City building departments keep asking us for the same thing in their tenders. They replace big panes in schools, stations and hospitals, and they own telehandlers and forklifts, but they have nothing that holds the glass. I want a vacuum glazing robot that rides on the forks, grips the pane and lets a fitter steer it home while standing beside it. Plan for 80 a year.

It carries 350 kg close in, and 200 kg at full reach or swung sideways. With the carrier standing still, it should set a plumb pane 800 mm ahead of the foremost point of its base, or with the pane's centre 2.3 m above its underside. It also has to turn the pane from facing the floor to facing the ceiling, face it 90 degrees to either side, spin it, and give 80 mm of sideways correction in all. Fork openings are 150 x 70 at 640 mm centres, for forks 1,200 long. Keep it under 480 kg and, parked empty, within 2.0 m long, 1.3 m wide and 1.5 m high. Carriers differ, so the forks are the only connection, and there can be no fumes indoors. It should do 30 panes a shift, then recharge overnight from a 230 V socket. Rain and wet glass are normal. No single leak, dead supply or wrong button may drop a pane.

Tender prices leave us about €22,000 works cost. The depots mend their own machines, so wearing parts should come from open catalogues. We have a fabrication shop with welding, saws, lathes, mills, laser, press brakes, tube bending and paint. Suppliers nearby do castings, forgings, pressings, plating, rubber, every kind of plastic moulding, printed parts and circuit boards.

The designer's answer:

**Reach without length**

The forks fix the rear of the machine. The lugs that lock it on end 1,316 mm behind my front bumper. A fixed arm that holds a pane 800 mm ahead of the tow eyes, which stand out 52 mm, would make the machine 1,316 + 852 = 2,168 mm long, and lowering it by 20 degrees saves only about 80 mm. That misses 2.0 m, so the boom telescopes by 500 mm. I put its pivot far back, at x 990 and 970 mm up, so that most of the boom parks above the base.

The tilt pin is 935 mm from the pivot drawn in and 1,435 mm fully out. The cups' lips stand 526 mm ahead of that pin. With the boom level and fully out, a plumb pane is 1,435 + 526 - 990 = 971 mm ahead of the bumper, or 919 mm ahead of the tow eyes. A second 500 mm slide up the tower gives the fine lift. With the boom 51 degrees up and still fully out, it brings the pane's centre to 2,640 mm.

The worst load on the lift is 350 kg drawn in, with the tower leaning forward and the fine lift out. The pane's centre is then up to 769 mm from the tilt pin. At the boom's lowest angle that is 350 x 9.81 x 1.65 = 5.7 kNm, plus an estimated 1.4 kNm for the arm itself. A 45 mm cylinder at 220 bar pushes 35 kN, and its shortest lever, 232 mm, gives 8.1 kNm. With the boom level the lever is 317 mm and gives 11 kNm.

The inner boom is a 60 x 100 x 8 tube in S355. Where it leaves the cheeks it carries about 6.5 kNm on a section modulus of 51 cm³, or about 130 MPa. The sleeve slides outside it on acetal pads. Fully out, the loaded pads are only 180 mm apart. With 200 kg plumb they see 2.9 kNm / 0.18 m = 16 kN at the mouth, about 9 MPa on a 50 x 36 pad. At a friction of 0.1 the pads resist with some 3.6 kN, and the telescope cylinder pulls 10.4 kN. With the tower leaning forward and the fine lift out, the pane's centre is 243 mm further ahead. With the head and yoke, which move out too, that makes about 3.6 kNm, 20 kN, 11 MPa and 4.4 kN. Pushing, it is limited to 15.4 kN. Taken as a bare 25 mm rod over its full 1,159 mm, it buckles at about 30 kN.

**From floor to ceiling**

The tower has to swing 137 degrees on the boom, and the boom's own swing supplies the rest. A cylinder acting straight on the tower's 148 mm crank would keep a lever of about 148 x cos 68.5° = 54 mm at both ends, or 2.5 kNm from the 56/22 cylinder's pull. Overhead, the pane's centre lies up to 640 mm behind the pin. That is 2.2 kNm, and about 2.6 with the head and yoke. So I use a curved link and a short link, with the cylinder on the pin that they share. The lever never falls below 66.7 mm, which gives 3.06 kNm pulling and 3.3 kNm pushing. The worst forward lean asks about 3.0 kNm of push.

The fine lift's slide runs on four acetal shoes, in pairs 128 mm apart. The overhang loads each pair with 12 kN. Weight and friction together ask about 6.4 kN, against 15.4 kN.

**One motor, and three axes by hand**

Electric screws would need a motor, a brake and a drive on each of four axes. With oil, one 1.2 kW motor and pump serve all four cylinders, and counterbalance valves hold the load without power. The fitter steers by eye from a corded pendant, so there is no position control.

Side shift, swivel and rotation are moved by hand and latched. Powering them would add three actuators and more lines through the turning head, and the price leaves no room for that. Side shift runs on two 25 mm bars, 202 mm apart. With 350 kg the bushes carry about 13 kN in all. At a friction of 0.05 and a 4 to 1 lever, the grip takes about 165 N for the pane alone.

The swivel latch has a 16 mm pin at a radius of 44 mm. With the tower level and 200 kg sideways it sees 1,962 x 0.32 / 0.044 = 14 kN, or 71 MPa. The yoke turns on two taper roller bearings and latches every 45 degrees.

**A grip that outlives a fault**

Six 270 mm cups hang on two separate vacuum circuits, three on each, with a tank, a check valve and a gauge per circuit. At -0.7 bar and a friction of 0.5, each cup holds 0.056 m² x 70 kPa x 0.5 = 1.96 kN of plumb glass. Six hold 350 kg 3.4 times over, and one circuit holds it 1.7 times if its cups share evenly. They don't quite: the three are centred up to 130 mm to one side of the pane's middle, so the worst-placed cup carries about 1.6 kN, a factor of 1.2. If the battery dies the pump stops, but the grip valves latch, and tanks and check valves hold the vacuum for a time. The valves' coils are fed through two push buttons in series, so one wrong press does nothing. The low-vacuum warning has a fused feed of its own past the key. Dead batteries would silence it, so two 9 V lithium blocks on the control board take over its switches and buzzer when that feed falls below 18 V. At 21 mA their 1.2 Ah last about two days. They don't recharge, and nothing shows when they are flat, so the depots must change them once a year and each time they have had to take over. The tanks also trap water from wet glass and drain through the floor.

The hoses must follow every axis. Six pass the telescope in an energy chain: two each for tilt, fine lift and vacuum. Both vacuum hoses then rise through a hollow lower king pin with a 27 mm bore, on the swivel's own axis, to a two-way rotary union.

**Making eighty a year**

Eighty machines don't repay patterns and dies for dozens of brackets. The structure is therefore laser-cut S355 plate and sawn tube, welded, with paired bores finished after welding. The mass limit leaves room for steel, so I don't need aluminium in the frame. Where tubes slide and clamp on the yoke, the steel is zinc-plated.

The hood is double-curved and over a metre long. An injection tool that size is out of reach, and folded sheet can't follow the shape. It is rotomoulded in HDPE with a 5 mm wall, which asks for generous radii and a closed shell that is trimmed afterwards. Valves, bushes, bearings, latches and vacuum fittings are catalogue parts. The cylinders are made to order, and their maker must fit catalogue seals.

Assembly starts with the welded frame and the lift cylinder, then pumps, valves, tanks and batteries, then the hood. Boom, sleeve, cylinders, tower, carriage, head and yoke follow. Fuses, contactor and motor controller sit behind the rear panel, so a dead machine can be mended with its boom down. The hood comes off forwards with the boom raised.

**Check against the brief**

- 350 kg close in, 200 kg out or sideways: met by calculation in telescope and fine lift; to be checked in lift and tilt, which must also carry the larger cups named below. The frame and tower still need a proof load; I estimate about 150 MPa in the tower's tie with 200 kg sideways.
- Reach: met, 919 mm. Height: met, 2,640 mm. Both are with the telescope out, so with 200 kg; a 350 kg pane, drawn in, rises only to 2,250 mm, and needs 65 mm of telescope for 2,300 mm, which the load chart must allow.
- Floor to ceiling: met, from 108 degrees forward to 99 degrees back; to face the floor, the telescope or the fine lift must be run out, so that the yoke clears the hood. Swivel: 90 degrees each way, but met on the near side only with the yoke turned first, until the hose loop is led clear. Spin: met, endless. Side correction: met, 100 mm.
- Forks: met, 150 x 70 at 640 mm; the tip of a 1,200 fork passes out over the nose plate.
- No other connection and no fumes: met, it runs on its own two 12 V batteries.
- Mass: met, about 400 kg. Parked size: met, 1,755 x 1,130 x 1,322 mm.
- 30 panes a shift: to be tested. One full cycle of all four cylinders moves 3.8 l, which takes 79 s at 48 cm³/s. At 75 A, thirty cycles use 49 Ah. A vacuum pump that never stops adds 30 Ah, against 95 Ah.
- Overnight charge: to be tested. 80 Ah at 10 A takes 8 hours and a taper.
- Rain: to be tested. The control box is gasketed, with its glands underneath.
- No single fault drops a pane: met for a wrong button; missed for a leak; to be tested for a dead supply. A burst oil hose should shut the burst valves on its cylinder, which has to be tried under full load. With 350 kg on one circuit the worst-placed cup keeps a factor of 1.2, and only 1.05 at the -0.6 bar warning, and wet glass may not give a friction of 0.5. The cups must grow in size or number until that cup keeps a factor of two at -0.6 bar, with the friction measured on wet glass; even 0.5 takes 2 x 1.6 / (60 x 0.5) = 0.107 m² each. The heavier yoke eats into the tilt's spare 0.3 kNm and the lift's 8.1 - 5.7 - 1.4 = 1.0 kNm, so both must be worked out again, and the room on the uprights too, once that friction is known.
- Catalogue wearing parts: met for bushes, bearings, hoses and valves; missed for pads, shoes and cup seals, which are our own. The new cups must take catalogue seals; may the depots cut pads and shoes from catalogue acetal?
- Works cost: not costed. Hand axes, a single oil pump and welded plate serve it, but the parts list must be priced against the €22,000 before release.

Some weak spots remain. One circuit alone keeps an average factor of two only up to 300 kg, and its worst-placed cup has less. The controller works out the load's moment from lift pressure and boom angle, but nothing senses the swivel, so the sideways limit rests on the load chart until a switch on the swivel, which isn't in the model yet, tells the controller. A tower tie only 10 mm deep at its ends would see 225 MPa with 200 kg sideways, and 225 x 350 / 200 = 394 MPa with a 350 kg pane swivelled by mistake, past its yield. So the tie is 25 mm deep there and at least 1.5 times as deep all along, which brings the mistake down to about 394 / 1.5 = 263 MPa, against a yield of 345 MPa. Dry bars could bring the shift lever to some 420 N, which takes two hands, so the depots must grease them through the slider's nipples. The side shift must be set before swivelling, because the bushes cock with the yoke sideways. The yoke must also be turned before a full swivel to the near side, or it brushes the hose loop. Both vacuum lines run there, and the cups' elbows reach in too deep for a guard, so the loop must be led clear of the yoke's whole swing.

**What holds up the release**

The model that follows still has the 270 mm cups with our own seals, and the hose loop in the yoke's way. Both hold up its release, and so do the proof load, the tests with a dead supply and a burst oil hose, the swivel's switch, the pricing of the parts list, and the buyer's answer on pads and shoes, which isn't in yet.

design.py (build123d, millimetres) builds the pieces and their assembly, and ends with product, the parts list, where each made piece names the folder of its shop programs. Its other words: bodies: what moves as one, the first standing still; joins: how the copies of a body hold; joints: a tree, each at 0 in the pose drawn; stops: copies that meet at the end of a range; loops: pins that close a linkage; couples: gears, screws, belts and cables; springs: their two ends; cables: drawn only; order: each copy with the way it comes from, and how far; show: about six seconds of the product at work; stands: false if it is held, hung or bolted down; mounted: what a wall, door or bench holds; along: threaded on before the wire is fixed; carries: the load of its use; yearly: how many are made in a year; spec: the ratings, loads, sizes and flows of such a product; drives: what moves each axis; tools: tool points with their payload. Part 1 of 6:

FILE: design.py
"""Fork-mounted glazing robot, 350 kg: four hydraulic axes, three by hand, six suction cups."""

import math
from functools import cache

from build123d import *

# x runs from the bumper to the rear, z up from the underside. Plates are drawn in XY and stood up in the assembly.

# Threads and fits
CLEAR = {3: 3.4, 4: 4.5, 5: 5.5, 6: 6.6, 8: 9, 10: 11, 16: 17}
G14, G14_PITCH, G18, G18_PITCH = 13.157, 1.337, 9.728, 0.907  # pipe threads G1/4 and G1/8, ISO 228
TAP_DRILL = {4: 3.3, 5: 4.2, 6: 5, 8: 6.8, 10: 8.5, G14: 11.8}
FINE, RELIEF, RELIEF_UNDER = 1.5, 3, 2.3  # pitch of the fine metric threads, and their relief after DIN 76
RUN, PRESS = 0.05, 0.08  # taken off a shaft that turns or slides, and left on one that is pressed into plastic or is of plastic
LEAD = 0.5  # lead-in chamfer
EDGE_BREAK = 0.3  # the round on those cut edges of large pieces that a hand meets; small pieces are tumbled
PIN_D, BUSH_D, BUSH_FLANGE, BUSH_WALL, EYE_BUSH_L = 20, 23, 30, 1.5, 20
PIN_RING_D, PIN_RING_T = 34, 10
PIN_SCREW, PIN_SCREW_L, PIN_FLAT_W, PIN_FLAT_AT = 6, 8, 8, 9  # set screws in the rings lock a cylinder's pin; its flats allow for the weldment's width

# Frame
BASE_L, BASE_W, DECK = 1140, 480, 80
FLOOR_T, SIDE_T, SPINE_T = 8, 8, 12
INSIDE_W = BASE_W - 2 * SIDE_T
BUMPER_D, BUMPER_WALL, BUMPER_R = 50, 4, 6
RUB_STRIP = (10, 20)  # along the bumper, from tow eye to tow eye
HEM_X, HEM_RISE = 170, 6  # the cover's lower edge rises from here, in degrees
FORK_PITCH, FORK_W, FORK_H, POCKET_WALL, POCKET_R = 640, 150, 70, 5, 8  # fork openings 150 x 70
POCKET_W, POCKET_H = FORK_W + 2 * POCKET_WALL, FORK_H + 2 * POCKET_WALL
POCKET_NOSE, POCKET_END, POCKET_MITRE = 38, 1190, 21
STITCH_L, STITCH_PITCH, STITCH_X, STITCHES, STITCH = 100, 170, 410, 5, (9, 4.8)  # the welds along each pocket, and their half section
NOSE_H = 45  # the tip of a 1200 fork passes out over the nose plate
LUG_T, LUG_H, LUG_START, LUG_END, LUG_HOLE_X, LUG_HOLE = 10, 50, 1100, 1316, 1294, 18
FORK_BOLT_D, FORK_BOLT_L, COTTER_AT, COTTER_D = 16, 200, 185, 4  # the bolts that keep it on the forks
EYE_AT, EYE_R, EYE_HOLE = (-30, 64), 22, 22
DRAIN_D, DRAINS = 12, [(70, 220), (270, 220), (685, 220), (1115, 68)]  # in each side bay
MAST_X, MAST_D, MAST_W, MAST_WALL, MAST_R, MAST_TOP, MAST_CAP_T = 998, 80, 50, 5, 8, 1003, 4
PIVOT = (990, 970)
MAIN_D, MAIN_BUSH_D, MAIN_BUSH_L, MAIN_FLANGE = 35, 39, 26, 47
BOSS_D, BOSS_L = 48, 55.5
LIFT_FOOT = (803, 128)
SPINE_H, WALL_X, WALL_H = 150, 885, 400  # the spines rise into walls that carry valves and board
STAY_W, STAY_T, STAY_SCREW_Y = 80, 6, 25
TAB_X, TAB_Y, TAB_W, TAB_H, TAB_T, TAB_WASHER_T = 8.05, 120, 40, 32, 5, 1

# Cover: its lines are arcs about crosswise axes, given as (x, z) and radius
COVER_WALL, COVER_EDGE, COVER_BLEND, ARCH_BLEND = 5, 14, 10, 6
CROWN_AT, CROWN_R = (1385, -1678), 2320
NOSE_AT, NOSE_R, NOSE_BLEND = (402, 100), 400, 50
CREASE_AT, CREASE_R, CREASE_BLEND = (965, -1020), 1468, 30
SHOULDER_IN, SHOULDER_UP, SHOULDER_R = 130, 215, 900
ARCH_AT, ARCH_R = (186, 85), 176
GUTTER_AT, GUTTER_R, GUTTER_W, GUTTER_DRAFT, GUTTER_END = (1525, -2165), 2785, 104, 20, 610
RECESS_Y, RECESS_Z, RECESS_LEAN, RECESS_DRAFT = -210, 459, 28, 30
RECESS_FLOOR = [(893, 0), (1076, 0), (1076, 260), (840, 260)]
MOULD_LOW, MOULD_BACK, COVER_BACK = 50, 1165, 1134  # the moulding is closed until its floor and back are routed off
WELL_W, WELL_FRONT = 88, 650
NOTCH_AT, NOTCH_R = (194, 70), 42
BAND_W, BAND_T, BAND_R, BAND_TOP = 36, 2, 8, 629
BAND_LINE = [(-240, 82), (-240, 446), (-192, 544), (-133, BAND_TOP), (0, BAND_TOP)]  # inside face, (y, z)
BAND_X, BAND_SCREWS, CROWN_SCREW_Y = BASE_L - BAND_W / 2, (162, 416), 78
INSERT_D, INSERT_L = 6, 7  # those in the crown stand 2 proud, up to the band
PANEL_T, PANEL_CORNERS = 2, [(902, 9), (1067, 9), (1067, 143), (880, 111)]  # in the recess's floor
PANEL_SCREWS = [(910, 17), (1059, 17), (1059, 132), (890, 104)]
GAUGES, GAUGE_D, GAUGE_WAY = [(1011, 104), (1016, 43)], 40, 56
LEAD_SCREW_AT = (934, 40.5)  # the leads are tied to it behind the panel
KEY_AT, BUZZER_AT, SWITCH_D, KEY_WAY, BUZZER_WAY = (934, 60), (968, 26), 22, 48, 34

# Boom and sleeve, about the pivot, x along the boom to the rear
BOOM_DIP, BOOM_RANGE, TELESCOPE = 19, (-1, 70), 500
BOOM_W, BOOM_H, BOOM_WALL, BOOM_R, BOOM_Z, BOOM_TAIL, BOOM_TIP = 60, 100, 8, 12, 17, -68, -866
CHEEK_T, CHEEK_EAR = 10, 27
LIFT_PIN, REACH_REAR, REACH_FRONT, TILT_REAR = (-294, -170), (-130, 115), (-788, 115), (-266, -88)
COLLAR_D, COLLAR_T, COLLAR_HOLES = 70, 12, (100, 195)  # set screw, and a nipple whose grease keeps the pin from rusting fast
COLLAR_Y, FLAT_W, FLAT_AT = BOOM_W / 2 + CHEEK_T + COLLAR_T / 2, 10, 15.5  # flats on the main pin for the set screws
SLEEVE_T, TOP_T, SLEEVE_GAP, MOUTH_X, MOUTH_SLANT, KNEE_X, KNEE_R = 6, 10, 3.2, -122, 22, -872, 10
SLEEVE_IN = BOOM_W / 2 + SLEEVE_GAP
SLEEVE_OUT = SLEEVE_IN + SLEEVE_T
SLEEVE_TOP, SLEEVE_LOW = BOOM_Z + BOOM_H / 2 + SLEEVE_GAP + TOP_T, BOOM_Z - BOOM_H / 2 - SLEEVE_GAP - SLEEVE_T
MOUTH_LOW = MOUTH_X - (SLEEVE_TOP - SLEEVE_LOW) * math.tan(math.radians(MOUTH_SLANT))
TILT_PIN = (-935, -12)
TIP_R, NOSE_L = TILT_PIN[1] - SLEEVE_LOW, 92
NOSE_SLOPE = math.degrees(math.atan2(SLEEVE_TOP - TILT_PIN[1], KNEE_X - TILT_PIN[0]) - math.asin(TIP_R / math.dist(TILT_PIN, (KNEE_X, SLEEVE_TOP))))
BELLY_END, NOSE_WAY, NOSE_WAY_AT = -922, (34, 40), 38  # the fine lift's burst valves swing into this way
PAD_T, PAD_R, PAD_PLAY, SHIM_T = 8, 6, 0.4, 1  # each pad has shims, which are picked to the tube and the sleeve for 0.4 of play
SIDE_PAD_D, SIDE_PAD_X, PAD_SCREWS = 40, -258, (-54, 0, 54)
SIDE_PADS = [(SIDE_PAD_X + x, BOOM_Z) for x in PAD_SCREWS[1:]]  # the front screw goes into the sleeve
PLATE_L, PLATE_H, PLATE_T = 224, 100, 6
PLATE_SCREWS = [(way * x, way * z) for way in (1, -1) for x, z in ((-88, 25), (-27, 39), (65, 39), (110, 25))]
MOUTH_PAD, MOUTH_PAD_X, LOW_PAD_X = (50, 36), -204, -158  # the lower pad carries the load, on a lip that reaches in between the cheeks
LIP_END, LIP_W, LIP_T, LIP_STEP = LOW_PAD_X + MOUTH_PAD[0] / 2, 56, 15, -176
PAD_STOP, PAD_STOP_T, STOP_BOLT_Y, STOP_BOLT_TAP = (LIP_W, LIP_T + SLEEVE_T), 6, 16, 17
KEEPER, KEEPER_T, KEEPER_PITCH = (66, 68), 10, (44, 52)
TIP_PAD_D, TIP_PAD_T, TIP_SEAT, TIP_PAD_X, TIP_SCREW_X, TIP_SCREW_SUNK = 50, 4, 2, -838, 15, 1
PAD_PROUD = TIP_PAD_T + SHIM_T - TIP_SEAT
TIP_PLATE_T, TIP_VENT = 10, 16  # a bulkhead carries the load on the tip pads
EAR_T, EAR_GAP, EAR_R = 10, 26, 22
NOSE_BOSS_D, NOSE_BOSS_L, LINK_BOSS_D, LINK_BOSS_L = 34, 120.5, 32, 163
LINK_PIN = (-825, SLEEVE_TOP + LINK_BOSS_D / 2)
GUSSET_L, GUSSET_W, GUSSET_FLAT = 72, 40, 26
HOSE_CLAMP_AT = (-742, -12)

# On the boom's far side, an energy chain takes the six hoses along the telescope, and a sensor reads the boom's angle
CHAIN_W, CHAIN_H, CHAIN_R, CHAIN_PITCH, CHAIN_Y = 92, 23, 38, 20, 98
CHAIN_BAND, CHAIN_BAR, CHAIN_INSIDE, CHAIN_PLAY, CHAIN_LAP = 5, 2, 76, 0.2, 8
CHAIN_LOOP_X, CHAIN_FIXED_X, CHAIN_MOVING_X, CHAIN_SCREW_Y = -455, -90, -175, 42
CHAIN_LANES = {"tilt": (66, 78), "vacuum": (91, 105), "fine lift": (118, 130)}
TRAY_T, TRAY_R, TRAY_LIP, TRAY_OUT, CHAIN_ARM, CHAIN_ARM_T = 4, 4, 24, 155, (36, 110), 6
CHAIN_Z = SLEEVE_LOW + TRAY_T + CHAIN_H / 2 + CHAIN_R
OIL_CLAMP_AT, CLAMP_PLATE_T = (-640, 30), 8
BRACKET_W, BRACKET_T, BRACKET_R, BRACKET_SCREWS, SENSOR_PITCH = 36, 3, 3, (818, 842), 24
MAGNET_H, MAGNET_STUD, MAGNET_TAP, SENSOR_GAP, SENSOR_D, SENSOR_T = 6, 8, 10, 2, 34, 11
MAIN_PIN_L = BOOM_W + 2 * (CHEEK_T + COLLAR_T) + 2
SENSOR_Y = MAIN_PIN_L / 2 + MAGNET_H + SENSOR_GAP + SENSOR_T
BRACKET_LINE = [(SENSOR_Y, 990), (SENSOR_Y, 865), (MAST_W / 2, 865), (MAST_W / 2, 808)]  # inside face, (y, z)

# Tilt linkage
TOWER_LEAN, TILT_RANGE = 2.5, (-110, 27)
LINK_T, LINK_W, LINK_EYE, SHORT_L = 10, 28, 21, 108
CURVED_T, CURVED_W, CURVED_L, CURVED_R = 15, 35, 240, 172  # 180 MPa with the full load overhead, half of what they yield at
SHORT_Y, CURVED_Y = 71.7, 83.4  # inner faces
LONG_PIN, SHORT_PIN = 2 * (CURVED_Y + CURVED_T) + 0.4, 163.8
END_WASHER_D, END_WASHER_T, PIN_TAP = 32, 6, 16
CROSSHEAD_D, CROSSHEAD_NECK = 40, 28  # the tilt rod's eye is a tube from link to link, so that it bears the bending and not the pin
EAR_RING_D, EAR_RING_T = 44, 11.7

# Cylinders: bore, rod, tube, barrel's end, closed length, stroke, widths of the two eyes
LIFT_RAM = (45, 25, 55, 536, 580, 400, 49, 59)
REACH_RAM = (35, 25, 42, 605, 657, 502, 59, 25)  # its rod is stout enough to push at full stroke
TILT_RAM = (56, 22, 64, 394, 441.2, 277.4, 59, 143)  # the ends of its stroke are the tilt's stops; it is this stout to pull 350 kg back from overhead at 190 bar
FINE_RAM = (35, 25, 42, 594, 718, 502, 123, 0)
VALVE_BLOCK, VALVE_BLOCK_AT, BURST_Y, BURST_Z, BURST_L = (32, 36, 58), 150, 9, 198, 30  # on the back of the fine-lift cylinder
FITTING_X, FITTING_Z, FITTING_DROP, FITTING_R, FITTING_L = 42, (161, 179), 29, 10, 38  # its two elbows reach round the far side of the sleeve's nose
GLAND_L, SEAM_W = 12, 1
RAM_EYE, RAM_NECK, RAM_BASE, RAM_PISTON, PORT_D, PORT_H, PORT_IN = 17, 28, 8, 20, 20, 14, (48, 44)

# Tower and slide, about the tilt pin, z up the tower
TOWER_W, TOWER_T, TOWER_FRONT, TOWER_REAR, TOWER_LOW, TOWER_TOP, TOWER_EAR = 140, 8, -115, -43, -160, 595, 28
TOWER_IN = TOWER_W / 2 - TOWER_T
CRANK_PIN = (-80, -124)
GUIDE_T, GUIDE_W, GUIDE_Z = 12, 20, (-105, 580)
CAP_FRONT, CAP_REAR, CAP_TIP_W, FOOT_REAR = -95, 22, 90, -62
TOWER_TIE, TOWER_TIE_Z = (25, 20), 385  # its depth at the ends, and its height; it must also bear 350 kg swivelled by mistake
TOWER_TIE_BOW, TOWER_TIE_WAY, TOWER_TIE_LUG, TOWER_TIE_PLAY = 35, 18, 10, 0.5  # it bows out round the feed pipe, and two lugs reach in between the guides
CAP_RIB_H = TOWER_TOP - GUIDE_Z[1]  # a rib fills the room between the rear guides and the cap
FINE_LIFT = 500
SLIDE_W, SLIDE_D, SLIDE_WALL, SLIDE_FRONT, SLIDE_LOW, HEAD_T, HEAD_W = 70, 60, 8, -116, -100, 12, 82
SHOE_X, SHOE_Z, SHOE, SHOE_T = (TOWER_FRONT + TOWER_REAR) / 2, (-76, 52), (47.5, 56), 25
STUB_D, STUB_L, STUB_COLLAR, STUB_COLLAR_T, STUB_SPIGOT = 25, 23, 32, 1.6, 20
ROD_STUD = 16

# Head
SHIFT, SWIVEL, HUB_Z = 50, 90, 61
SLIDER_W, SLIDER_D, SLIDER_Z = 45, 40, (-63, 185)
CARRIAGE_T, CARRIAGE_IN, CARRIAGE_FRONT, CARRIAGE_EAR = 8, SHIFT + SLIDER_W / 2, -160, 20
BAR_X, BAR_Z, BAR_D, BAR_BUSH_D, BAR_BUSH_L, BAR_TAP = -154, (-40, 162), 25, 28, 20, 24
BAR_L = 2 * (CARRIAGE_IN + CARRIAGE_T) - 0.4
LEVER_Z, LEVER_ARM, LEVER_LATCH, LATCH_RIM = -25, 62, 88, 10  # the lever's dowel runs in a slot near the slider's middle: 4 to 1, and 6.8 to 1 at the ends
LEVER_T, LEVER_W, LEVER_R, LEVER_KNEE, LEVER_BEND, LEVER_L, LEVER_TANG, GRIP_L, GRIP_D = 8, 26, 10, 135, 35, 175, 25, 88, (36, 30)
LEVER_SWING, LEVER_PLAY = math.degrees(math.asin(SHIFT / LEVER_ARM)), 0.2
LEVER_X = SLIDE_FRONT - CARRIAGE_T - LEVER_PLAY
PIVOT_D, PIVOT_THREAD, PIVOT_HEAD, PIVOT_WAY = 12, 10, (18, 2), (24, 2)  # the slider is relieved where it passes the pivot's head
DOWEL_D, DOWEL_L, DOWEL_SLOT, DOWEL_SLOT_DEPTH = 10, 18, 10.2, 9
DOWEL_Z = (round(LEVER_Z + LEVER_ARM * math.cos(math.radians(LEVER_SWING))) - 1, LEVER_Z + LEVER_ARM + 1)
KING_X, KING_D, KING_BUSH_D, KING_BUSH_L, KING_FLANGE, KING_HEAD, KING_HEAD_T = -205, 25, 28, 16.5, 35, 50, 4
HINGE_T, QUADRANT_IN, QUADRANT_R, SWIVEL_LATCH, SWIVEL_STEP, HUB_LUG_R, HUB_LUG_W, HUB_LUG_T = 15, 47, 58, 44, 45, 27, 70, 20
HOLLOW_D, HOLLOW_BORE, HOLLOW_HEAD, HOLLOW_HEAD_T = 35, 27, 58, 3  # the lower king pin is hollow, and both vacuum hoses rise through it
HOLLOW_BUSH_D, HOLLOW_BUSH_L, HOLLOW_FLANGE = 39, 16, 47
SWIVEL_EYE_IN, SWIVEL_EYE_R, LOW_LUG_W = 28, 28, 60
KING_SCREW, KING_SCREW_TAP, KING_SCREWS, HOLLOW_SCREWS = 5, 10, (20, 90, 270), (24, 135, 225)  # two screws hold each pin's flange on its lug: radius and angles
SPOT_FACE, SPOT_OVER, KING_PLAY = 0.5, 2, 0.2  # the bushes' seats are faced after welding, and shim rings of 0.1 to 2 are picked to the fork for this play
HUB_LUG_IN = QUADRANT_IN + HINGE_T - SPOT_FACE + BUSH_WALL + SHIM_T
LOW_LUG_IN = SWIVEL_EYE_IN + HINGE_T - SPOT_FACE + (HOLLOW_BUSH_D - HOLLOW_D) / 2 + SHIM_T + KING_PLAY
KING_L, HOLLOW_L, KING_OUT = HUB_LUG_IN + HUB_LUG_T - QUADRANT_IN, LOW_LUG_IN + HINGE_T - SWIVEL_EYE_IN, BAR_X - SLIDER_D / 2 - KING_X
HUB_PLATE_AT, HUB_PLATE_T, HUB_PLATE_R, HUB_PLATE_LAND = 66, 15, 44, 4  # places along the hub count forward from the king pins
BEARING_BORE, BEARING_D, BEARING_T, BEARING_CUP, BEARING_CONE, BEARING_APEX = 40, 68, 19, 14.5, 13.856, 114.304  # taper roller bearing 32008, ISO 355
HOUSING_D, HOUSING_SPIGOT, HOUSING_AT, HOUSING_SHOULDER, BEARINGS_AT = 84, 78, 30, 60, (50, 61)  # the two bearings stand back to back on the shoulder
HOUSING_L, HOUSING_NIPPLE = HUB_PLATE_AT + HUB_PLATE_T - HOUSING_AT, 225
BEARING_SEAT = BEARING_D - 0.03  # the low limit of M7
SEAL_WASHER_T, SEAL_WASHER_GAP = 1.5, 0.3  # they turn with the spindle and keep the grease in
DISC_D, DISC_T, DISC_AT, INDEX_R, INDEXES, INDEX_BUSH = 184, 10, 82.5, 80, 8, 12
SPINDLE_D, SPINDLE_BORE, SPINDLE_SHOULDER, SPINDLE_L, SPINDLE_NUT, SPINDLE_THREAD = 40.01, 18.5, 50, 52.5, 35, 12  # the journal is k6
SPINDLE_HEAD, SPINDLE_BEVEL = 76, 3.5  # its head is bevelled on both faces and welded through the disc, and the crossbar is welded across it
SPINDLE_NECK = DISC_AT - BEARINGS_AT[1] - BEARING_T - SEAL_WASHER_T
UNION_THREAD, UNION_TAP, UNION_SCREW, UNION_SCREW_TAP, UNION_SCREW_R, UNION_SCREW_ANGLE = 20, 12, 4, 8, 38, 35
LINER_BORE, LINER_L, LINER_OUT = 15, 24, 2  # it keeps the hoses off the edge where they enter the crossbar
LATCH_D, LATCH_PIN, LATCH_TRAVEL, LATCH_KNOB = 16, 8, 8, 31  # index plungers for shift and rotation
SWIVEL_LATCH_D, SWIVEL_LATCH_PIN, SWIVEL_LATCH_TRAVEL, SWIVEL_LATCH_KNOB = 24, 16, 16, 40
LATCH_THREAD, LATCH_RING_T, LATCH_PLAY = 15, 8, 0.2
LATCH_HOLE, SWIVEL_LATCH_HOLE = LATCH_PIN + LATCH_PLAY, SWIVEL_LATCH_PIN + LATCH_PLAY

# Yoke and cups
BAR_TUBE, CROSSBAR_L = (50, 4, 8), 1120  # tubes: side, wall, corner radius
SADDLE_TUBE, SADDLE_L = (60, 4, 8), 100
UPRIGHT_TUBE, UPRIGHT_L, UPRIGHT_Y = (40, 2.5, 5), 1170, 360
HOLDER_TUBE, HOLDER_L = (50, 4, 8), 56
SLACK = 1  # each clamp screw pushes its tube this far into the opposite corner of its sleeve
CROSSBAR_X = KING_X - DISC_AT - DISC_T - BAR_TUBE[0] / 2
UPRIGHT_X = CROSSBAR_X + SLACK - SADDLE_TUBE[0] / 2 - UPRIGHT_TUBE[0] / 2
CUP_SETTINGS = [(-1, 457), (-1, 121), (-1, -451), (1, 384), (1, 92), (1, -361)]  # side, and where the holder is clamped
CLAMP_D, CLAMP_BOSS_D, CLAMP_BOSS_L = 8, 16, 10
STOP_SCREW_IN, CROSSBAR_STOP = 24, 8  # threaded in both walls; a head stops a loosened holder or saddle
GUIDE_TUBE_D, GUIDE_BORE, GUIDE_TUBE_L = 30, 20.1, 80
STEM_D, STEM_COLLAR, STEM_BORE, STEM_L, STEM_THREADS, STEM_TAP, CUP_TRAVEL = 20, 23, 8, 192, (17, 38), 13, 14
KEY_SCREW, KEYWAY_W, KEYWAY_FLOOR, KEYWAY_OVER = 4, 5, 6.5, 1  # a screw in a keyway keeps each cup from turning and twisting its hose
SPRING_D, SPRING_WIRE, SPRING_L, SPRING_FREE, SPRING_COILS = 30, 3, 60, 68, 7
FLANGE_D, FLANGE_T, FLANGE_HUB, FLANGE_L, FLANGE_PCD, RING_SEAT, RING_DEPTH = 64, 6, 32, 22, 48, 31, 2.3
CUP_D, CUP_DISC_D, CUP_DISC_T, CUP_BOSS, CUP_BOSS_H, CUP_BORE, CUP_TAP = 270, 236, 12, (96, 70), 6, 8, 10
SEAL_WALL, SEAL_H, SEAL_BEAD, SEAL_REST, SEAL_LIP = 4, 26, 14, 6, 1.5
SEAL_WEB, SEAL_HOLE, SEAL_RIBS, SEAL_RIB_W, SEAL_RIB_GAP = 2, 20, (35, 70), 6, 8  # broken rings on a web carry the glass inside the bead
CUP_BAND_W, CUP_BAND_T = 11, 0.8
MANIFOLD_Y, MANIFOLD_PITCH, MANIFOLD_WAY = 62, 48, 16

# Pendant, about the lower end of its back: x up along it, z out of its face
PENDANT_AT, PENDANT_Y, PENDANT_SLOPE = (1024, 838), -130, 46
CASE_L, CASE_W, CASE_H, CASE_WALL, CASE_R = 162, 110, 35, 2.5, 7
END_CAP_L, TOP_CAP_L, END_SPIGOT, END_WALL, END_SCREW_Y, GLAND_AT, GLAND_D = 13, 26, 14, 3, 30, (26, -2.5), 12
KEY_BOARD, KEY_BOARD_Z, BOARD_T, RIBBON_WAY, RIBBON_X = (146, 80), 7, 1.6, 22, 112  # the keypad's plug, 18 wide, passes through its way
KEYPAD, KEYPAD_X, KEY_PITCH = (108, 88), 77, (26, 28)
BUTTONS, BUTTON_D, BUTTON_HOLE, BUTTON_DEEP = [(146, -36), (146, 36)], 12, 12.2, 18  # both are pressed to grip or to release
STOP_AT, STOP_D, STOP_COLLAR, STOP_HEAD, STOP_RISE, STOP_DEEP = 12, 16, 20, 30, 27, 28  # the emergency stop, on the far side of the top cap
END_PLAY, SLOT_PLAY = 0.35, 0.2  # round each cap's spigot, for the tube's bore and the print scatter by 0.3 together, and round the board in its slots
END_SCREW_AT, CORD, CORD_AT, CORD_GROOVE = 4.5, 2.5, 10.6, (3.3, 1.5)  # a cord, squeezed by a quarter, seals each cap in the case, inside its screws
PENDANT_SOCKETS = {"cable": (-52, 18), "stop": (60, -18), "buttons": (40, 0)}  # on the key board
CRADLE_T, CRADLE_R, CRADLE_L, CRADLE_NECK, CRADLE_DROP, CRADLE_LIP, CRADLE_LIP_W, CRADLE_SCREWS = 3, 3, 100, 36, 56, 26, 56, (22, 44)
CRADLE_IN, CRADLE_CHEEK = CASE_W / 2 + 1, (26, 16)  # two cheeks keep the pendant from sliding off sideways

# Under the cover; units by their centre and the pitches of their two or four screws
BATTERY, BATTERY_X, BATTERY_Y = (353, 175, 190), 476, 135  # case L5, EN 50342-2
TIE_TUBE = (14, 2)
BATTERY_BAR, BATTERY_BAR_L, TIE_Y, TIE_L, CHOCK = (40, 20, 3), 420, 12, 216, (36, 192)
PACK_AT, PACK_PITCH = (900, 135), (50, 164)
PUMP_AT, PUMP_PITCH = (765, -135), (130, 130)
CHARGER_AT, CHARGER_PITCH = (960, 75), (180, 60)  # on the near spine, beside its inlet
INLET_AT, INLET_DEEP, INLET_GRIP = (-68, 50), 46, 16  # in the rear plate, (y, z)
SERVICE_W, SERVICE_T, SERVICE_Z, SERVICE_NOTCH = 220, 5, (407, 563), (45, 440)  # behind the rear panel, where fuses, contactor and controller are reached with the boom down, (y, z)
DRIVER_AT, DRIVER_PITCH = (0, 485), (130, 70)
CONTACTOR_AT, CONTACTOR_PITCH = (-85, 500), (76, 0)
FUSE_AT, FUSE_PITCH = (85, 500), (66, 0)
FOOT_T, EARTH_AT = 4, (1070, -68)
PANEL_PLUG_AT, PANEL_PLUG = (1090, 140, 503), (22, 56)  # each panel is unplugged before the cover comes off
TANKS, TANK_D, TANK_WALL, TANK_L, TANK_FOOT, TANK_SCREW, TANK_LID_D, TANK_LID_T, TANK_PORT_R = [(942, -160), (1066, -160)], 101.6, 3, 280, 118, 48, 112, 8, 31
TANK_PORTS, PLUG_WAY, PLUG_RING_T = (225, 315, 45), 24, 1.5  # check valve, grip valve and tank switch; the drain plug is reached through the floor
VALVES_AT, VALVES_PITCH, VALVE_STEP = (1011, 300), (216, 44), 48
BOARD_AT, BOARD, BOARD_PITCH, BOARD_Z = (1008, 290), (180, 120), (170, 110), 9
SOCKETS = {  # place on the control board, and JST series and poles, in the order of their glands; only the two tanks' plugs are alike, and so are their pins
    "tank 1": (-76, -38, "XH6"), "speed": (-76, 2, "PH2"), "pendant": (-76, -14, "PH7"), "pump": (-76, 26, "VH2"), "contactor": (-76, 13, "XH2"), "supply": (-76, 41, "VH3"),
    "valves": (76, 31, "VH9"), "transducer": (76, 6, "PH3"), "angle": (76, -6, "PH4"), "tank 2": (76, -22, "XH6"), "panel": (76, -41, "XH5"),
}
BOX, BOX_R, BOX_WALL, BOX_LID, BOX_POST, BOX_POSTS, BOX_LUGS, BOX_GASKET = (222, 146, 52), 6, 3, 9, 12, (208, 132), (192, 164), (1, 1.25)  # the gasket: squeezed and free
GLAND_STEP, GLAND_ROWS = 15, (40, 24)  # all in the box's underside
BACKUP_AT, BACKUP, NINE_VOLT = (0, 30), (58, 54, 4), (26.5, 48.5, 17.5)  # a holder on the control board, and each of its two 9 V blocks

UP, DOWN = (Align.CENTER, Align.CENTER, Align.MIN), (Align.CENTER, Align.CENTER, Align.MAX)


def sin(degrees):
    return math.sin(math.radians(degrees))


def cos(degrees):
    return math.cos(math.radians(degrees))


def tan(degrees):
    return math.tan(math.radians(degrees))


def hem(x):
    """Height of the seam between frame and cover."""
    return DECK + max(x - HEM_X, 0) * tan(HEM_RISE)


def grid(at, pitch):
    return sorted({(at[0] + i * pitch[0] / 2, at[1] + k * pitch[1] / 2) for i in (-1, 1) for k in (-1, 1)})


def polar(r, *angles):
    return [(r * cos(a), r * sin(a)) for a in angles]


def tank_screws(at):
    return [(at[0] + way * TANK_SCREW, at[1] + way * TANK_SCREW) for way in (-1, 1)]


def bore(d, *places):
    """Round holes in the sketch at hand."""
    with Locations(*places):
        Circle(d / 2, mode=Mode.SUBTRACT)


def window(size, r, *places):
    with Locations(*places):
        RectangleRounded(*size, r, mode=Mode.SUBTRACT)


def around(*arcs):
    """A face bounded by arcs (x, y, radius) and their common tangents, anticlockwise. Radius 0 is a corner, a negative one a hollow."""
    lines = []
    for (x0, y0, r0), (x1, y1, r1) in zip(arcs, arcs[1:] + arcs[:1]):
        way = math.atan2(y1 - y0, x1 - x0) + math.asin((r0 - r1) / math.hypot(x1 - x0, y1 - y0))
        out = Vector(math.sin(way), -math.cos(way))
        lines.append(Edge.make_line(Vector(x0, y0) + out * r0, Vector(x1, y1) + out * r1))
    turns = [Edge.make_tangent_arc(a @ 1, a % 1, b @ 0) for a, b in zip(lines, lines[1:] + lines[:1]) if (a @ 1 - b @ 0).length > 1e-6]
    face = Face(Wire(lines + turns))
    return face if face.normal_at().Z > 0 else -face


def folded(line, t, r):
    """The section of a strip, t thick to the left of its line, bent with the inside radius r."""
    points = [Vector(p) for p in line]
    ways = [(b - a).normalized() for a, b in zip(points, points[1:])]
    lefts = [Vector(-w.Y, w.X) for w in ways]
    right, left = [(*line[0], 0)], [(*tuple(points[0] + lefts[0] * t)[:2], 0)]
    for p, a, b, way in zip(points[1:], lefts, lefts[1:], ways[1:]):
        reach = r + t if a.dot(way) > 0 else -r
        centre = p + (a + b) * (reach / (1 + a.dot(b)))
        right.append((centre.X, centre.Y, reach))
        left.append((centre.X, centre.Y, t - reach))
    return around(*right, (*line[-1], 0), (*tuple(points[-1] + lefts[-1] * t)[:2], 0), *left[::-1])


def hollow(w, h, wall, r):
    """The section of a rectangular tube, in the sketch at hand."""
    RectangleRounded(w, h, r)
    RectangleRounded(w - 2 * wall, h - 2 * wall, r - wall, mode=Mode.SUBTRACT)


def rims(builder, d=None):
    """The round edges at both ends of a turned piece, or only those of one diameter."""
    ends = builder.edges().filter_by(GeomType.CIRCLE).group_by(Axis.Z)
    return [e for e in ends[0] + ends[-1] if d is None or abs(2 * e.radius - d) < 0.01]


def lead_in(builder, d):
    """Chamfers the bores of this diameter in a plate's top face, where their pin or bush enters."""
    chamfer([e for e in builder.faces().sort_by(Axis.Z)[-1].edges().filter_by(GeomType.CIRCLE) if abs(2 * e.radius - d) < 0.01], LEAD)


def break_edges(builder, axis=Axis.Z):
    """Rounds off the edges of the two end faces along this axis, but for their bores."""
    faces = builder.faces().sort_by(axis)
    fillet([e for e in faces[0].edges() + faces[-1].edges() if not e.is_closed], EDGE_BREAK)


def aim(at, z, x=None):
    """A place whose z points along z."""
    return Plane(at, x_dir=x or ((0, 0, 1) if abs(z[0]) > 0.9 else (1, 0, 0)), z_dir=z).location


def drill(d, depth, *places):
    """Holes into the part at hand, each from its place along that place's z."""
    with Locations(*places):
        Cylinder(d / 2, depth, align=UP, mode=Mode.SUBTRACT)


def tapped(d, depth, *places):
    """Blind threaded holes in the part at hand."""
    drill(d, depth, *places)
    drill(TAP_DRILL[d], depth + d / 2, *places)


def groove(root, outside, z, width):
    """A groove round the part at hand, from z upward."""
    add(Pos(0, 0, z) * (Solid.make_cylinder(outside / 2 + 1, width) - Solid.make_cylinder(root / 2, width)), mode=Mode.SUBTRACT)


def post(d, length, *places):
    with Locations(*places):
        Cylinder(d / 2, length, align=UP)


def block(size, *places):
    with Locations(*places):
        Box(*size, align=UP)


def hexagon(af, z, height):
    with Locations((0, 0, z)):
        add(Solid.extrude(Face(Wire.make_polygon(polar(af / 2 / cos(30), *range(0, 360, 60)))), (0, 0, height)))


def corner(tube):
    """From a square tube's axis to the crest of its corner."""
    return (tube[0] / 2 - tube[2]) * math.sqrt(2) + tube[2]


RECESS = Plane((0, RECESS_Y, RECESS_Z), x_dir=(1, 0, 0), z_dir=(0, -cos(RECESS_LEAN), sin(RECESS_LEAN)))
FAR_RECESS = Plane((0, -RECESS_Y, RECESS_Z), x_dir=(1, 0, 0), z_dir=(0, -cos(RECESS_LEAN), -sin(RECESS_LEAN)))  # its z points inward
PENDANT = Plane((PENDANT_AT[0], PENDANT_Y, PENDANT_AT[1]), x_dir=(-cos(PENDANT_SLOPE), 0, sin(PENDANT_SLOPE)), z_dir=(sin(PENDANT_SLOPE), 0, cos(PENDANT_SLOPE))).location
CRADLE_Y = PENDANT_Y + MAST_W / 2  # the mast's side, from the pendant's middle
CRADLE_HOLES = [(PENDANT * Pos(CRADLE_NECK / 2 + CRADLE_R, CRADLE_Y, -drop)).position for drop in CRADLE_SCREWS]
FLOOR_M6 = grid(PUMP_AT, PUMP_PITCH)
SERVICE_M6 = [p for at, pitch in ((DRIVER_AT, DRIVER_PITCH), (CONTACTOR_AT, CONTACTOR_PITCH), (FUSE_AT, FUSE_PITCH)) for p in grid(at, pitch[::-1])]
TANK_M6 = [p for at in TANKS for p in tank_screws(at)]
TIES = grid((BATTERY_X, 0), (0, 2 * TIE_Y))


# ---- Frame


def make_floor():
    with BuildPart() as floor:
        with BuildSketch():
            with Locations((BUMPER_D, 0)):
                Rectangle(BASE_L - BUMPER_D - SIDE_T, INSIDE_W, align=(Align.MIN, Align.CENTER))
            bore(6, *FLOOR_M6, *TANK_M6, EARTH_AT)
            bore(8, *grid(PACK_AT, PACK_PITCH), *TIES)
            bore(DRAIN_D, (MAST_X, 0), (LIFT_FOOT[0], 0), *[(x, way * y) for x, y in DRAINS for way in (-1, 1)])
            bore(PLUG_WAY, *TANKS)
        extrude(amount=FLOOR_T)
    return floor.part


def make_base_side():
    with BuildPart() as side:
        with BuildSketch():
            Polygon((0, 0), (BASE_L, 0), (BASE_L, hem(BASE_L)), (HEM_X, DECK), (0, DECK), align=None)
            bore(5, (BAND_X, BAND_SCREWS[0]))
        extrude(amount=SIDE_T)
        break_edges(side)
    return side.part


def make_rear_plate():
    with BuildPart() as plate:
        with BuildSketch():
            Rectangle(INSIDE_W, round(hem(COVER_BACK)) - 2, align=(Align.CENTER, Align.MIN))
            bore(GAUGE_D + 0.5, INLET_AT)
        extrude(amount=SIDE_T)
    return plate.part


def make_spine():
    with BuildPart() as spine:
        with BuildSketch():
            end = BASE_L - SIDE_T
            add(around((BUMPER_D, FLOOR_T, 0), (end, FLOOR_T, 0), (end, WALL_H, 0), (WALL_X + 15, WALL_H - 15, 15), (WALL_X - 30, SPINE_H + 30, -30), (BATTERY_X, SPINE_H, 0), (BUMPER_D, DECK - BUMPER_R, 0)))
            bore(PIN_D, LIFT_FOOT)
            bore(8, *grid(VALVES_AT, VALVES_PITCH))
            bore(6, *grid(CHARGER_AT, CHARGER_PITCH))
            bore(5, *grid(BOARD_AT, BOX_LUGS))
        extrude(amount=SPINE_T)
    return spine.part


def make_bumper():
    with BuildPart() as bumper:
        with BuildSketch():
            hollow(BUMPER_D, DECK, BUMPER_WALL, BUMPER_R)
        extrude(amount=INSIDE_W)
        drill(6, BUMPER_WALL, aim((0, -DECK / 2, INSIDE_W / 2), (0, 1, 0)))  # vent
    return bumper.part


def make_rubbing_strip():
    with BuildPart() as strip:
        Box(RUB_STRIP[0], BASE_W - 2 * LUG_T, RUB_STRIP[1])
    return strip.part


def make_tow_eye():
    with BuildPart() as eye:
        with BuildSketch():
            add(around((0, 30, 0), (0, DECK, 0), (*EYE_AT, EYE_R)))
            bore(EYE_HOLE, EYE_AT)
        extrude(amount=LUG_T)
    return eye.part


def make_fork_pocket():
    with BuildPart() as pocket:
        with BuildSketch(Plane.YZ):
            hollow(POCKET_W, POCKET_H, POCKET_WALL, POCKET_R)
        extrude(amount=POCKET_END)
        split(bisect_by=Plane((POCKET_NOSE, 0, 0), z_dir=(cos(POCKET_MITRE), sin(POCKET_MITRE), 0)))
        break_edges(pocket, Axis.X)
    return pocket.part


def make_stitch_weld():
    """It fills the groove between the base's side, at y = 0, and a pocket's upper corner, at z = 0."""
    with BuildPart() as weld:
        with BuildSketch(Plane.YZ):
            with Locations((0, -3)):
                Ellipse(*STITCH)
            Rectangle(POCKET_W, 2 * STITCH[1], align=(Align.MIN, Align.CENTER), mode=Mode.INTERSECT)
            RectangleRounded(POCKET_W, POCKET_H, POCKET_R, align=(Align.MIN, Align.MAX), mode=Mode.SUBTRACT)
        extrude(amount=STITCH_L / 2, both=True)
        with BuildSketch():
            SlotOverall(STITCH_L - 1, 2 * STITCH[0])
        extrude(amount=POCKET_R, both=True, mode=Mode.INTERSECT)
    return weld.part


def make_pocket_nose():
    with BuildPart() as nose:
        with BuildSketch():
            RectangleRounded(round((POCKET_W - POCKET_WALL) / cos(POCKET_MITRE)), NOSE_H, POCKET_R - 2)
        extrude(amount=POCKET_WALL)
    return nose.part


def make_fork_lug(start):
    """The fork bolt goes through a pair of these, behind the fork's heel."""
    with BuildPart() as lug:
        with BuildSketch() as flat:
            with Locations((start, 0)):
                Rectangle(LUG_END - start, LUG_H, align=(Align.MIN, Align.CENTER))
            fillet(flat.vertices().group_by(Axis.X)[-1], 4)
            bore(LUG_HOLE, (LUG_HOLE_X, 0))
        extrude(amount=LUG_T)
    return lug.part


def make_outer_lug():
    return make_fork_lug(LUG_START)


def make_inner_lug():
    return make_fork_lug(BASE_L)


def make_mast():
    with BuildPart() as mast:
        with BuildSketch(Plane.XY.offset(FLOOR_T)):
            hollow(MAST_D, MAST_W, MAST_WALL, MAST_R)
        extrude(amount=MAST_TOP - FLOOR_T)
        drill(BOSS_D, MAST_W, aim((PIVOT[0] - MAST_X, -MAST_W / 2, PIVOT[1]), (0, 1, 0)))
        drill(5, MAST_WALL, *[aim((p.X - MAST_X, p.Y, p.Z), (0, 1, 0)) for p in CRADLE_HOLES])
        drill(5, MAST_WALL, *[aim((PIVOT[0] - MAST_X, MAST_W / 2, z), (0, -1, 0)) for z in BRACKET_SCREWS])
    return mast.part


def make_mast_cap():
    with BuildPart() as cap:
        with BuildSketch():
            RectangleRounded(MAST_D - MAST_WALL, MAST_W - MAST_WALL, MAST_R - 2)
        extrude(amount=MAST_CAP_T)
    return cap.part


def make_ring(outside, inside, length):
    with BuildPart() as ring:
        Cylinder(outside / 2, length, align=UP)
        Cylinder(inside / 2, length, align=UP, mode=Mode.SUBTRACT)
        chamfer(rims(ring), LEAD)
    return ring.part


def make_mast_boss():
    return make_ring(BOSS_D, MAIN_BUSH_D, BOSS_L)


def make_mast_stay():
    with BuildPart() as stay:
        with BuildSketch() as flat:
            with Locations((MAST_X + MAST_D / 2, 0)):
                Rectangle(BASE_L - 2 - MAST_X - MAST_D / 2, STAY_W, align=(Align.MIN, Align.CENTER))
            fillet(flat.vertices(), 5)
            bore(5, *grid((BAND_X, 0), (0, 2 * STAY_SCREW_Y)))
        extrude(amount=STAY_T)
    return stay.part


def make_service_plate():
    """The oil hoses pass under its far corner."""
    with BuildPart() as plate:
        with BuildSketch() as flat:
            with Locations((0, SERVICE_Z[0])):
                Rectangle(SERVICE_W, SERVICE_Z[1] - SERVICE_Z[0], align=(Align.CENTER, Align.MIN))
            with Locations(SERVICE_NOTCH):
                Rectangle(SERVICE_W, SERVICE_W, align=(Align.MIN, Align.MAX), mode=Mode.SUBTRACT)
            fillet(flat.vertices(), 5)
            bore(6, *SERVICE_M6)
        extrude(amount=SERVICE_T)
    return plate.part


def make_sensor_bracket():
    with BuildPart() as bracket:
        extrude(Plane.YZ * folded(BRACKET_LINE, BRACKET_T, BRACKET_R), amount=BRACKET_W / 2, both=True)
        drill(CLEAR[5], BRACKET_T, *[aim((0, MAST_W / 2, z), (0, 1, 0)) for z in BRACKET_SCREWS])
        drill(CLEAR[4], BRACKET_T, *[aim((0, SENSOR_Y, z), (0, 1, 0)) for _, z in grid(PIVOT, (0, SENSOR_PITCH))])
    return bracket.part


def make_cover_tab():
    with BuildPart() as tab:
        with BuildSketch() as flat:
            Rectangle(TAB_W, TAB_H, align=(Align.CENTER, Align.MIN))
            fillet(flat.vertices().group_by(Axis.Y)[-1], 8)
            bore(5, (0, NOSE_AT[1] - DECK))
        extrude(amount=TAB_T)
    return tab.part


def make_battery_chock():
    with BuildPart() as chock:
        with BuildSketch():
            RectangleRounded(*CHOCK, 3)
            Rectangle(CHOCK[0], BATTERY[1] + 1, align=(Align.MIN, Align.CENTER), mode=Mode.SUBTRACT)
        extrude(amount=SIDE_T)
    return chock.part


def channel(w, h, wall):
    """The section of a channel with its back on the x axis, in the sketch at hand."""
    Rectangle(w, h, align=(Align.CENTER, Align.MIN))
    with Locations((0, wall)):
        Rectangle(w - 2 * wall, h, align=(Align.CENTER, Align.MIN), mode=Mode.SUBTRACT)


def make_battery_bar():
    with BuildPart() as bar:
        with BuildSketch():
            channel(*BATTERY_BAR)
        extrude(amount=BATTERY_BAR_L / 2, both=True)
        drill(CLEAR[8], BATTERY_BAR[2], *[aim((0, 0, z), (0, 1, 0)) for z in (-TIE_Y, TIE_Y)])
    return bar.part


def make_tie_spacer():
    with BuildPart() as spacer:
        Cylinder(TIE_TUBE[0] / 2, BATTERY[2], align=UP)
        Cylinder(TIE_TUBE[0] / 2 - TIE_TUBE[1], BATTERY[2], align=UP, mode=Mode.SUBTRACT)
    return spacer.part


# ---- Cover and panels


def radial(at):
    """The plane through a crosswise axis: y along it, and the radius upward."""
    return Plane((at[0], 0, at[1]), x_dir=(0, 1, 0), z_dir=(1, 0, 0))

@cache
def cover_body(wall):
    """The closed moulding, or with a wall the room inside it."""
    half, top = BASE_W / 2, BASE_W / 2 - SHOULDER_IN
    with BuildPart() as flanks:
        with BuildSketch(radial(CREASE_AT)) as section:
            with BuildLine():
                Polyline((-half, CREASE_R), (-half, CREASE_R / 2), (half, CREASE_R / 2), (half, CREASE_R))
                RadiusArc((half, CREASE_R), (top, CREASE_R + SHOULDER_UP), -SHOULDER_R)
                Line((top, CREASE_R + SHOULDER_UP), (-top, CREASE_R + SHOULDER_UP))
                RadiusArc((-top, CREASE_R + SHOULDER_UP), (-half, CREASE_R), -SHOULDER_R)
            make_face()
            fillet(section.vertices().group_by(Axis.Y)[1], CREASE_BLEND)
            if wall:
                offset(amount=-wall)
        revolve(axis=Axis(radial(CREASE_AT).origin, (0, 1, 0)))
    with BuildPart() as arch:
        with BuildSketch(Plane.XZ), Locations(ARCH_AT):
            Circle(ARCH_R - wall)
        extrude(amount=half - 1 - wall, both=True)
        fillet(arch.edges().filter_by(GeomType.CIRCLE), COVER_EDGE - wall)
        split(bisect_by=Plane.XY.offset(MOULD_LOW + wall + 1))
    with BuildPart() as gutter:
        flare = 150 * tan(GUTTER_DRAFT)
        with BuildSketch(radial(GUTTER_AT)):
            Polygon((-GUTTER_W / 2, GUTTER_R), (GUTTER_W / 2, GUTTER_R), (GUTTER_W / 2 + flare, GUTTER_R + 150), (-GUTTER_W / 2 - flare, GUTTER_R + 150), align=None)
            if wall:
                offset(amount=wall, kind=Kind.INTERSECTION)
        revolve(axis=Axis(radial(GUTTER_AT).origin, (0, -1, 0)), revolution_arc=40)
        split(bisect_by=Plane((GUTTER_END + wall, 0, 500), z_dir=(-1, 0, 0.2)))
        fillet(gutter.edges().filter_by(lambda e: abs(e.center().Y) < GUTTER_W / 2 + flare - 10 and e.center().X > 0 and e.center().Z < 600), COVER_BLEND + wall)
    with BuildPart() as recesses:
        with BuildSketch(RECESS.offset(-wall)):
            Polygon(*RECESS_FLOOR, align=None)
            if wall:
                offset(amount=wall * tan(45 - RECESS_DRAFT / 2), kind=Kind.INTERSECTION)
        extrude(amount=70, taper=-RECESS_DRAFT)
        fillet(recesses.edges() - recesses.faces().sort_by(Axis(RECESS.origin, RECESS.z_dir))[-1].edges(), COVER_BLEND + wall)
        mirror(about=Plane.XZ)
    with BuildPart() as body:
        with BuildSketch(Plane.XZ) as side:
            with Locations(NOSE_AT):
                Circle(NOSE_R - wall)
                Rectangle(2 * BASE_L, 2 * BASE_L, align=(Align.MIN, Align.CENTER))
            with Locations(CROWN_AT):
                Circle(CROWN_R - wall, mode=Mode.INTERSECT)
            with Locations((MOULD_BACK - wall, MOULD_LOW + wall)):
                Rectangle(2 * BASE_L, BASE_L, align=(Align.MAX, Align.MIN), mode=Mode.INTERSECT)
            fillet(side.vertices().filter_by_position(Axis.Y, 150, 300), NOSE_BLEND - wall)
        extrude(amount=BASE_W, both=True)
        add(flanks.part, mode=Mode.INTERSECT)
        ridges = body.edges().filter_by(lambda e: abs(e.center().Y) > 100 and e.center().X < BASE_L and e.center().Z > MOULD_LOW + wall + 1 and (e.geom_type == GeomType.BSPLINE or e.center().X < 30))
        fillet(ridges, COVER_EDGE - wall)
        for hollow_place in (recesses.part, gutter.part):
            add(hollow_place, mode=Mode.SUBTRACT)
            fillet(body.edges(Select.NEW), COVER_BLEND - wall)
        add(arch.part)
        fillet(body.edges(Select.NEW), ARCH_BLEND + wall)
    return body.part


def cover_holes():
    """Diameter, place and direction of each hole drilled through the cover's wall."""
    found = [(CLEAR[5], (NOSE_AT[0] - NOSE_R, y, NOSE_AT[1]), (1, 0, 0)) for y in (-TAB_Y, TAB_Y)]
    found += [(INSERT_D, (BAND_X, way * BASE_W / 2, BAND_SCREWS[1]), (0, -way, 0)) for way in (-1, 1)]
    found += [(INSERT_D, (BAND_X, way * CROWN_SCREW_Y, BAND_TOP - 1.5), (0, 0, -1)) for way in (-1, 1)]
    for d, at in [*[(GAUGE_WAY, at) for at in GAUGES], (KEY_WAY, KEY_AT), (BUZZER_WAY, BUZZER_AT), *[(CLEAR[4], at) for at in PANEL_SCREWS]]:
        p, n = RECESS.from_local_coords(at), RECESS.z_dir
        found += [(d, (p.X, way * p.Y, p.Z), (0, -way * n.Y, -n.Z)) for way in (1, -1)]
    return found


def make_cover():
    with BuildPart() as cover:
        add(cover_body(0))
        add(cover_body(COVER_WALL), mode=Mode.SUBTRACT)
        split(bisect_by=Plane((HEM_X, 0, DECK), z_dir=(-sin(HEM_RISE), 0, cos(HEM_RISE))))
        split(bisect_by=Plane.XY.offset(DECK))
        split(bisect_by=Plane.YZ.offset(COVER_BACK), keep=Keep.BOTTOM)
        with BuildSketch(Plane.XY.offset(WALL_H)), Locations((WELL_FRONT + BASE_L / 2, 0)):
            SlotOverall(BASE_L, WELL_W)
        extrude(amount=WALL_H, mode=Mode.SUBTRACT)
        drill(2 * NOTCH_R, BASE_W + 2, aim((NOTCH_AT[0], -BASE_W / 2 - 1, NOTCH_AT[1]), (0, 1, 0)))
        add([aim(Vector(at) - Vector(way), way) * Solid.make_cylinder(d / 2, COVER_WALL + 3) for d, at, way in cover_holes()], mode=Mode.SUBTRACT)
    return cover.part


def make_rear_band():
    with BuildPart() as band:
        extrude(folded(BAND_LINE, BAND_T, BAND_R), amount=BAND_W / 2, both=True)
        break_edges(band)
        drill(CLEAR[5], BAND_T, *[aim((-BASE_W / 2, z, 0), (-1, 0, 0)) for z in BAND_SCREWS], *[aim((-y, BAND_TOP, 0), (0, 1, 0)) for y in (STAY_SCREW_Y, CROWN_SCREW_Y)])
    return band.part


def make_rear_panel():
    with BuildPart() as panel:
        with BuildSketch() as flat:
            half = BAND_LINE[:-1]
            Polygon(*[(-y, z) for y, z in half], *half[::-1], align=None)
            fillet(flat.vertices().filter_by_position(Axis.Y, 2 * DECK, BAND_TOP), BAND_R)
            offset(amount=BAND_T / 2, kind=Kind.INTERSECTION)
            with Locations((0, 520)), GridLocations(0, 16, 1, 5):  # the batteries' vents
                SlotOverall(160, 6, mode=Mode.SUBTRACT)
        extrude(amount=BAND_T)
        break_edges(panel)
    return panel.part


def make_instrument_panel():
    with BuildPart() as panel:
        with BuildSketch() as flat:
            Polygon(*PANEL_CORNERS, align=None)
            fillet(flat.vertices(), 3)
            bore(GAUGE_D + 0.5, *GAUGES)
            bore(SWITCH_D + 0.5, KEY_AT, BUZZER_AT)
            bore(CLEAR[4], *PANEL_SCREWS, LEAD_SCREW_AT)
        extrude(amount=PANEL_T)
    return panel.part


# ---- Boom and sleeve


def make_cheek():
    with BuildPart() as cheek:
        with BuildSketch():
            add(around((*LIFT_PIN, CHEEK_EAR), (30, -24, 20), (32, 66, 18), (22, 76, 18), (-8, 122, -30), (-82, 130, 22), (REACH_REAR[0] - 4, REACH_REAR[1] + 6, CHEEK_EAR), (-116, 84, -6), (-196, -53, -28)))
            bore(BOSS_D, (0, 0))
            bore(PIN_D, LIFT_PIN, REACH_REAR)
        extrude(amount=CHEEK_T)
        break_edges(cheek)
    return cheek.part


def make_pivot_collar():
    with BuildPart() as collar:
        Cylinder(COLLAR_D / 2, COLLAR_T, align=UP)
        Cylinder(BOSS_D / 2, CHEEK_T, align=DOWN)
        Cylinder(MAIN_D / 2, 2 * COLLAR_D, mode=Mode.SUBTRACT)
        chamfer(rims(collar), LEAD)
        drill(8, COLLAR_D, *[aim((0, 0, COLLAR_T / 2), (cos(a), sin(a), 0), (0, 0, 1)) for a in COLLAR_HOLES])
    return collar.part


def tip_seats(z):
    """The floors of the four pads' seats, about a boom whose middle is at z."""
    sides = [aim((TIP_PAD_X, way * (BOOM_W / 2 - TIP_SEAT), z), (0, way, 0)) for way in (-1, 1)]
    return sides + [aim((TIP_PAD_X, 0, z + way * (BOOM_H / 2 - TIP_SEAT)), (0, 0, way)) for way in (1, -1)]


TIP_SCREWS = grid((0, 0), (2 * TIP_SCREW_X, 0))


def make_inner_boom():
    with BuildPart() as boom:
        with BuildSketch(Plane.YZ.offset(BOOM_TIP)):
            hollow(BOOM_W, BOOM_H, BOOM_WALL, BOOM_R)
        extrude(amount=BOOM_TAIL - BOOM_TIP)
        drill(TIP_PAD_D, TIP_SEAT, *tip_seats(0))
        drill(4, BOOM_WALL, *[seat * Pos(x, y, TIP_SEAT - BOOM_WALL) for seat in tip_seats(0) for x, y in TIP_SCREWS])
    return boom.part


def make_tip_plate():
    with BuildPart() as plate:
        with BuildSketch():
            RectangleRounded(BOOM_W - 2 * BOOM_WALL - PAD_PLAY, BOOM_H - 2 * BOOM_WALL - PAD_PLAY, BOOM_R - BOOM_WALL)
            bore(TIP_VENT, (0, 0))
        extrude(amount=TIP_PLATE_T)
    return plate.part


def make_tip_pad():
    with BuildPart() as pad:
        Cylinder((TIP_PAD_D - PAD_PLAY) / 2, TIP_PAD_T, align=UP)
        chamfer(rims(pad)[-1], 1)  # lead-in for the sleeve
        with Locations(*[(x, y, TIP_PAD_T) for x, y in TIP_SCREWS]):
            CounterSinkHole(CLEAR[4] / 2, 1.12 * 4 + TIP_SCREW_SUNK, counter_sink_angle=90)  # ISO 10642 M4
    return pad.part


def make_round_pad(d, t, hole, *places):
    with BuildPart() as pad:
        with BuildSketch():
            Circle((d - PAD_PLAY) / 2)
            bore(hole, *places)
        extrude(amount=t)
    return pad.part


def make_tip_shim():
    return make_round_pad(TIP_PAD_D, SHIM_T, CLEAR[4], *TIP_SCREWS)


def make_main_pin():
    with BuildPart() as pin:
        Cylinder((MAIN_D - RUN) / 2, MAIN_PIN_L)
        chamfer(rims(pin), 1)
        tapped(6, MAGNET_TAP, (0, 0, -MAIN_PIN_L / 2))  # for the angle sensor's magnet
        with Locations(*[(FLAT_AT, 0, way * COLLAR_Y) for way in (-1, 1)]):
            Box(MAIN_D, MAIN_D, FLAT_W, align=(Align.MIN, Align.CENTER, Align.CENTER), mode=Mode.SUBTRACT)
    return pin.part
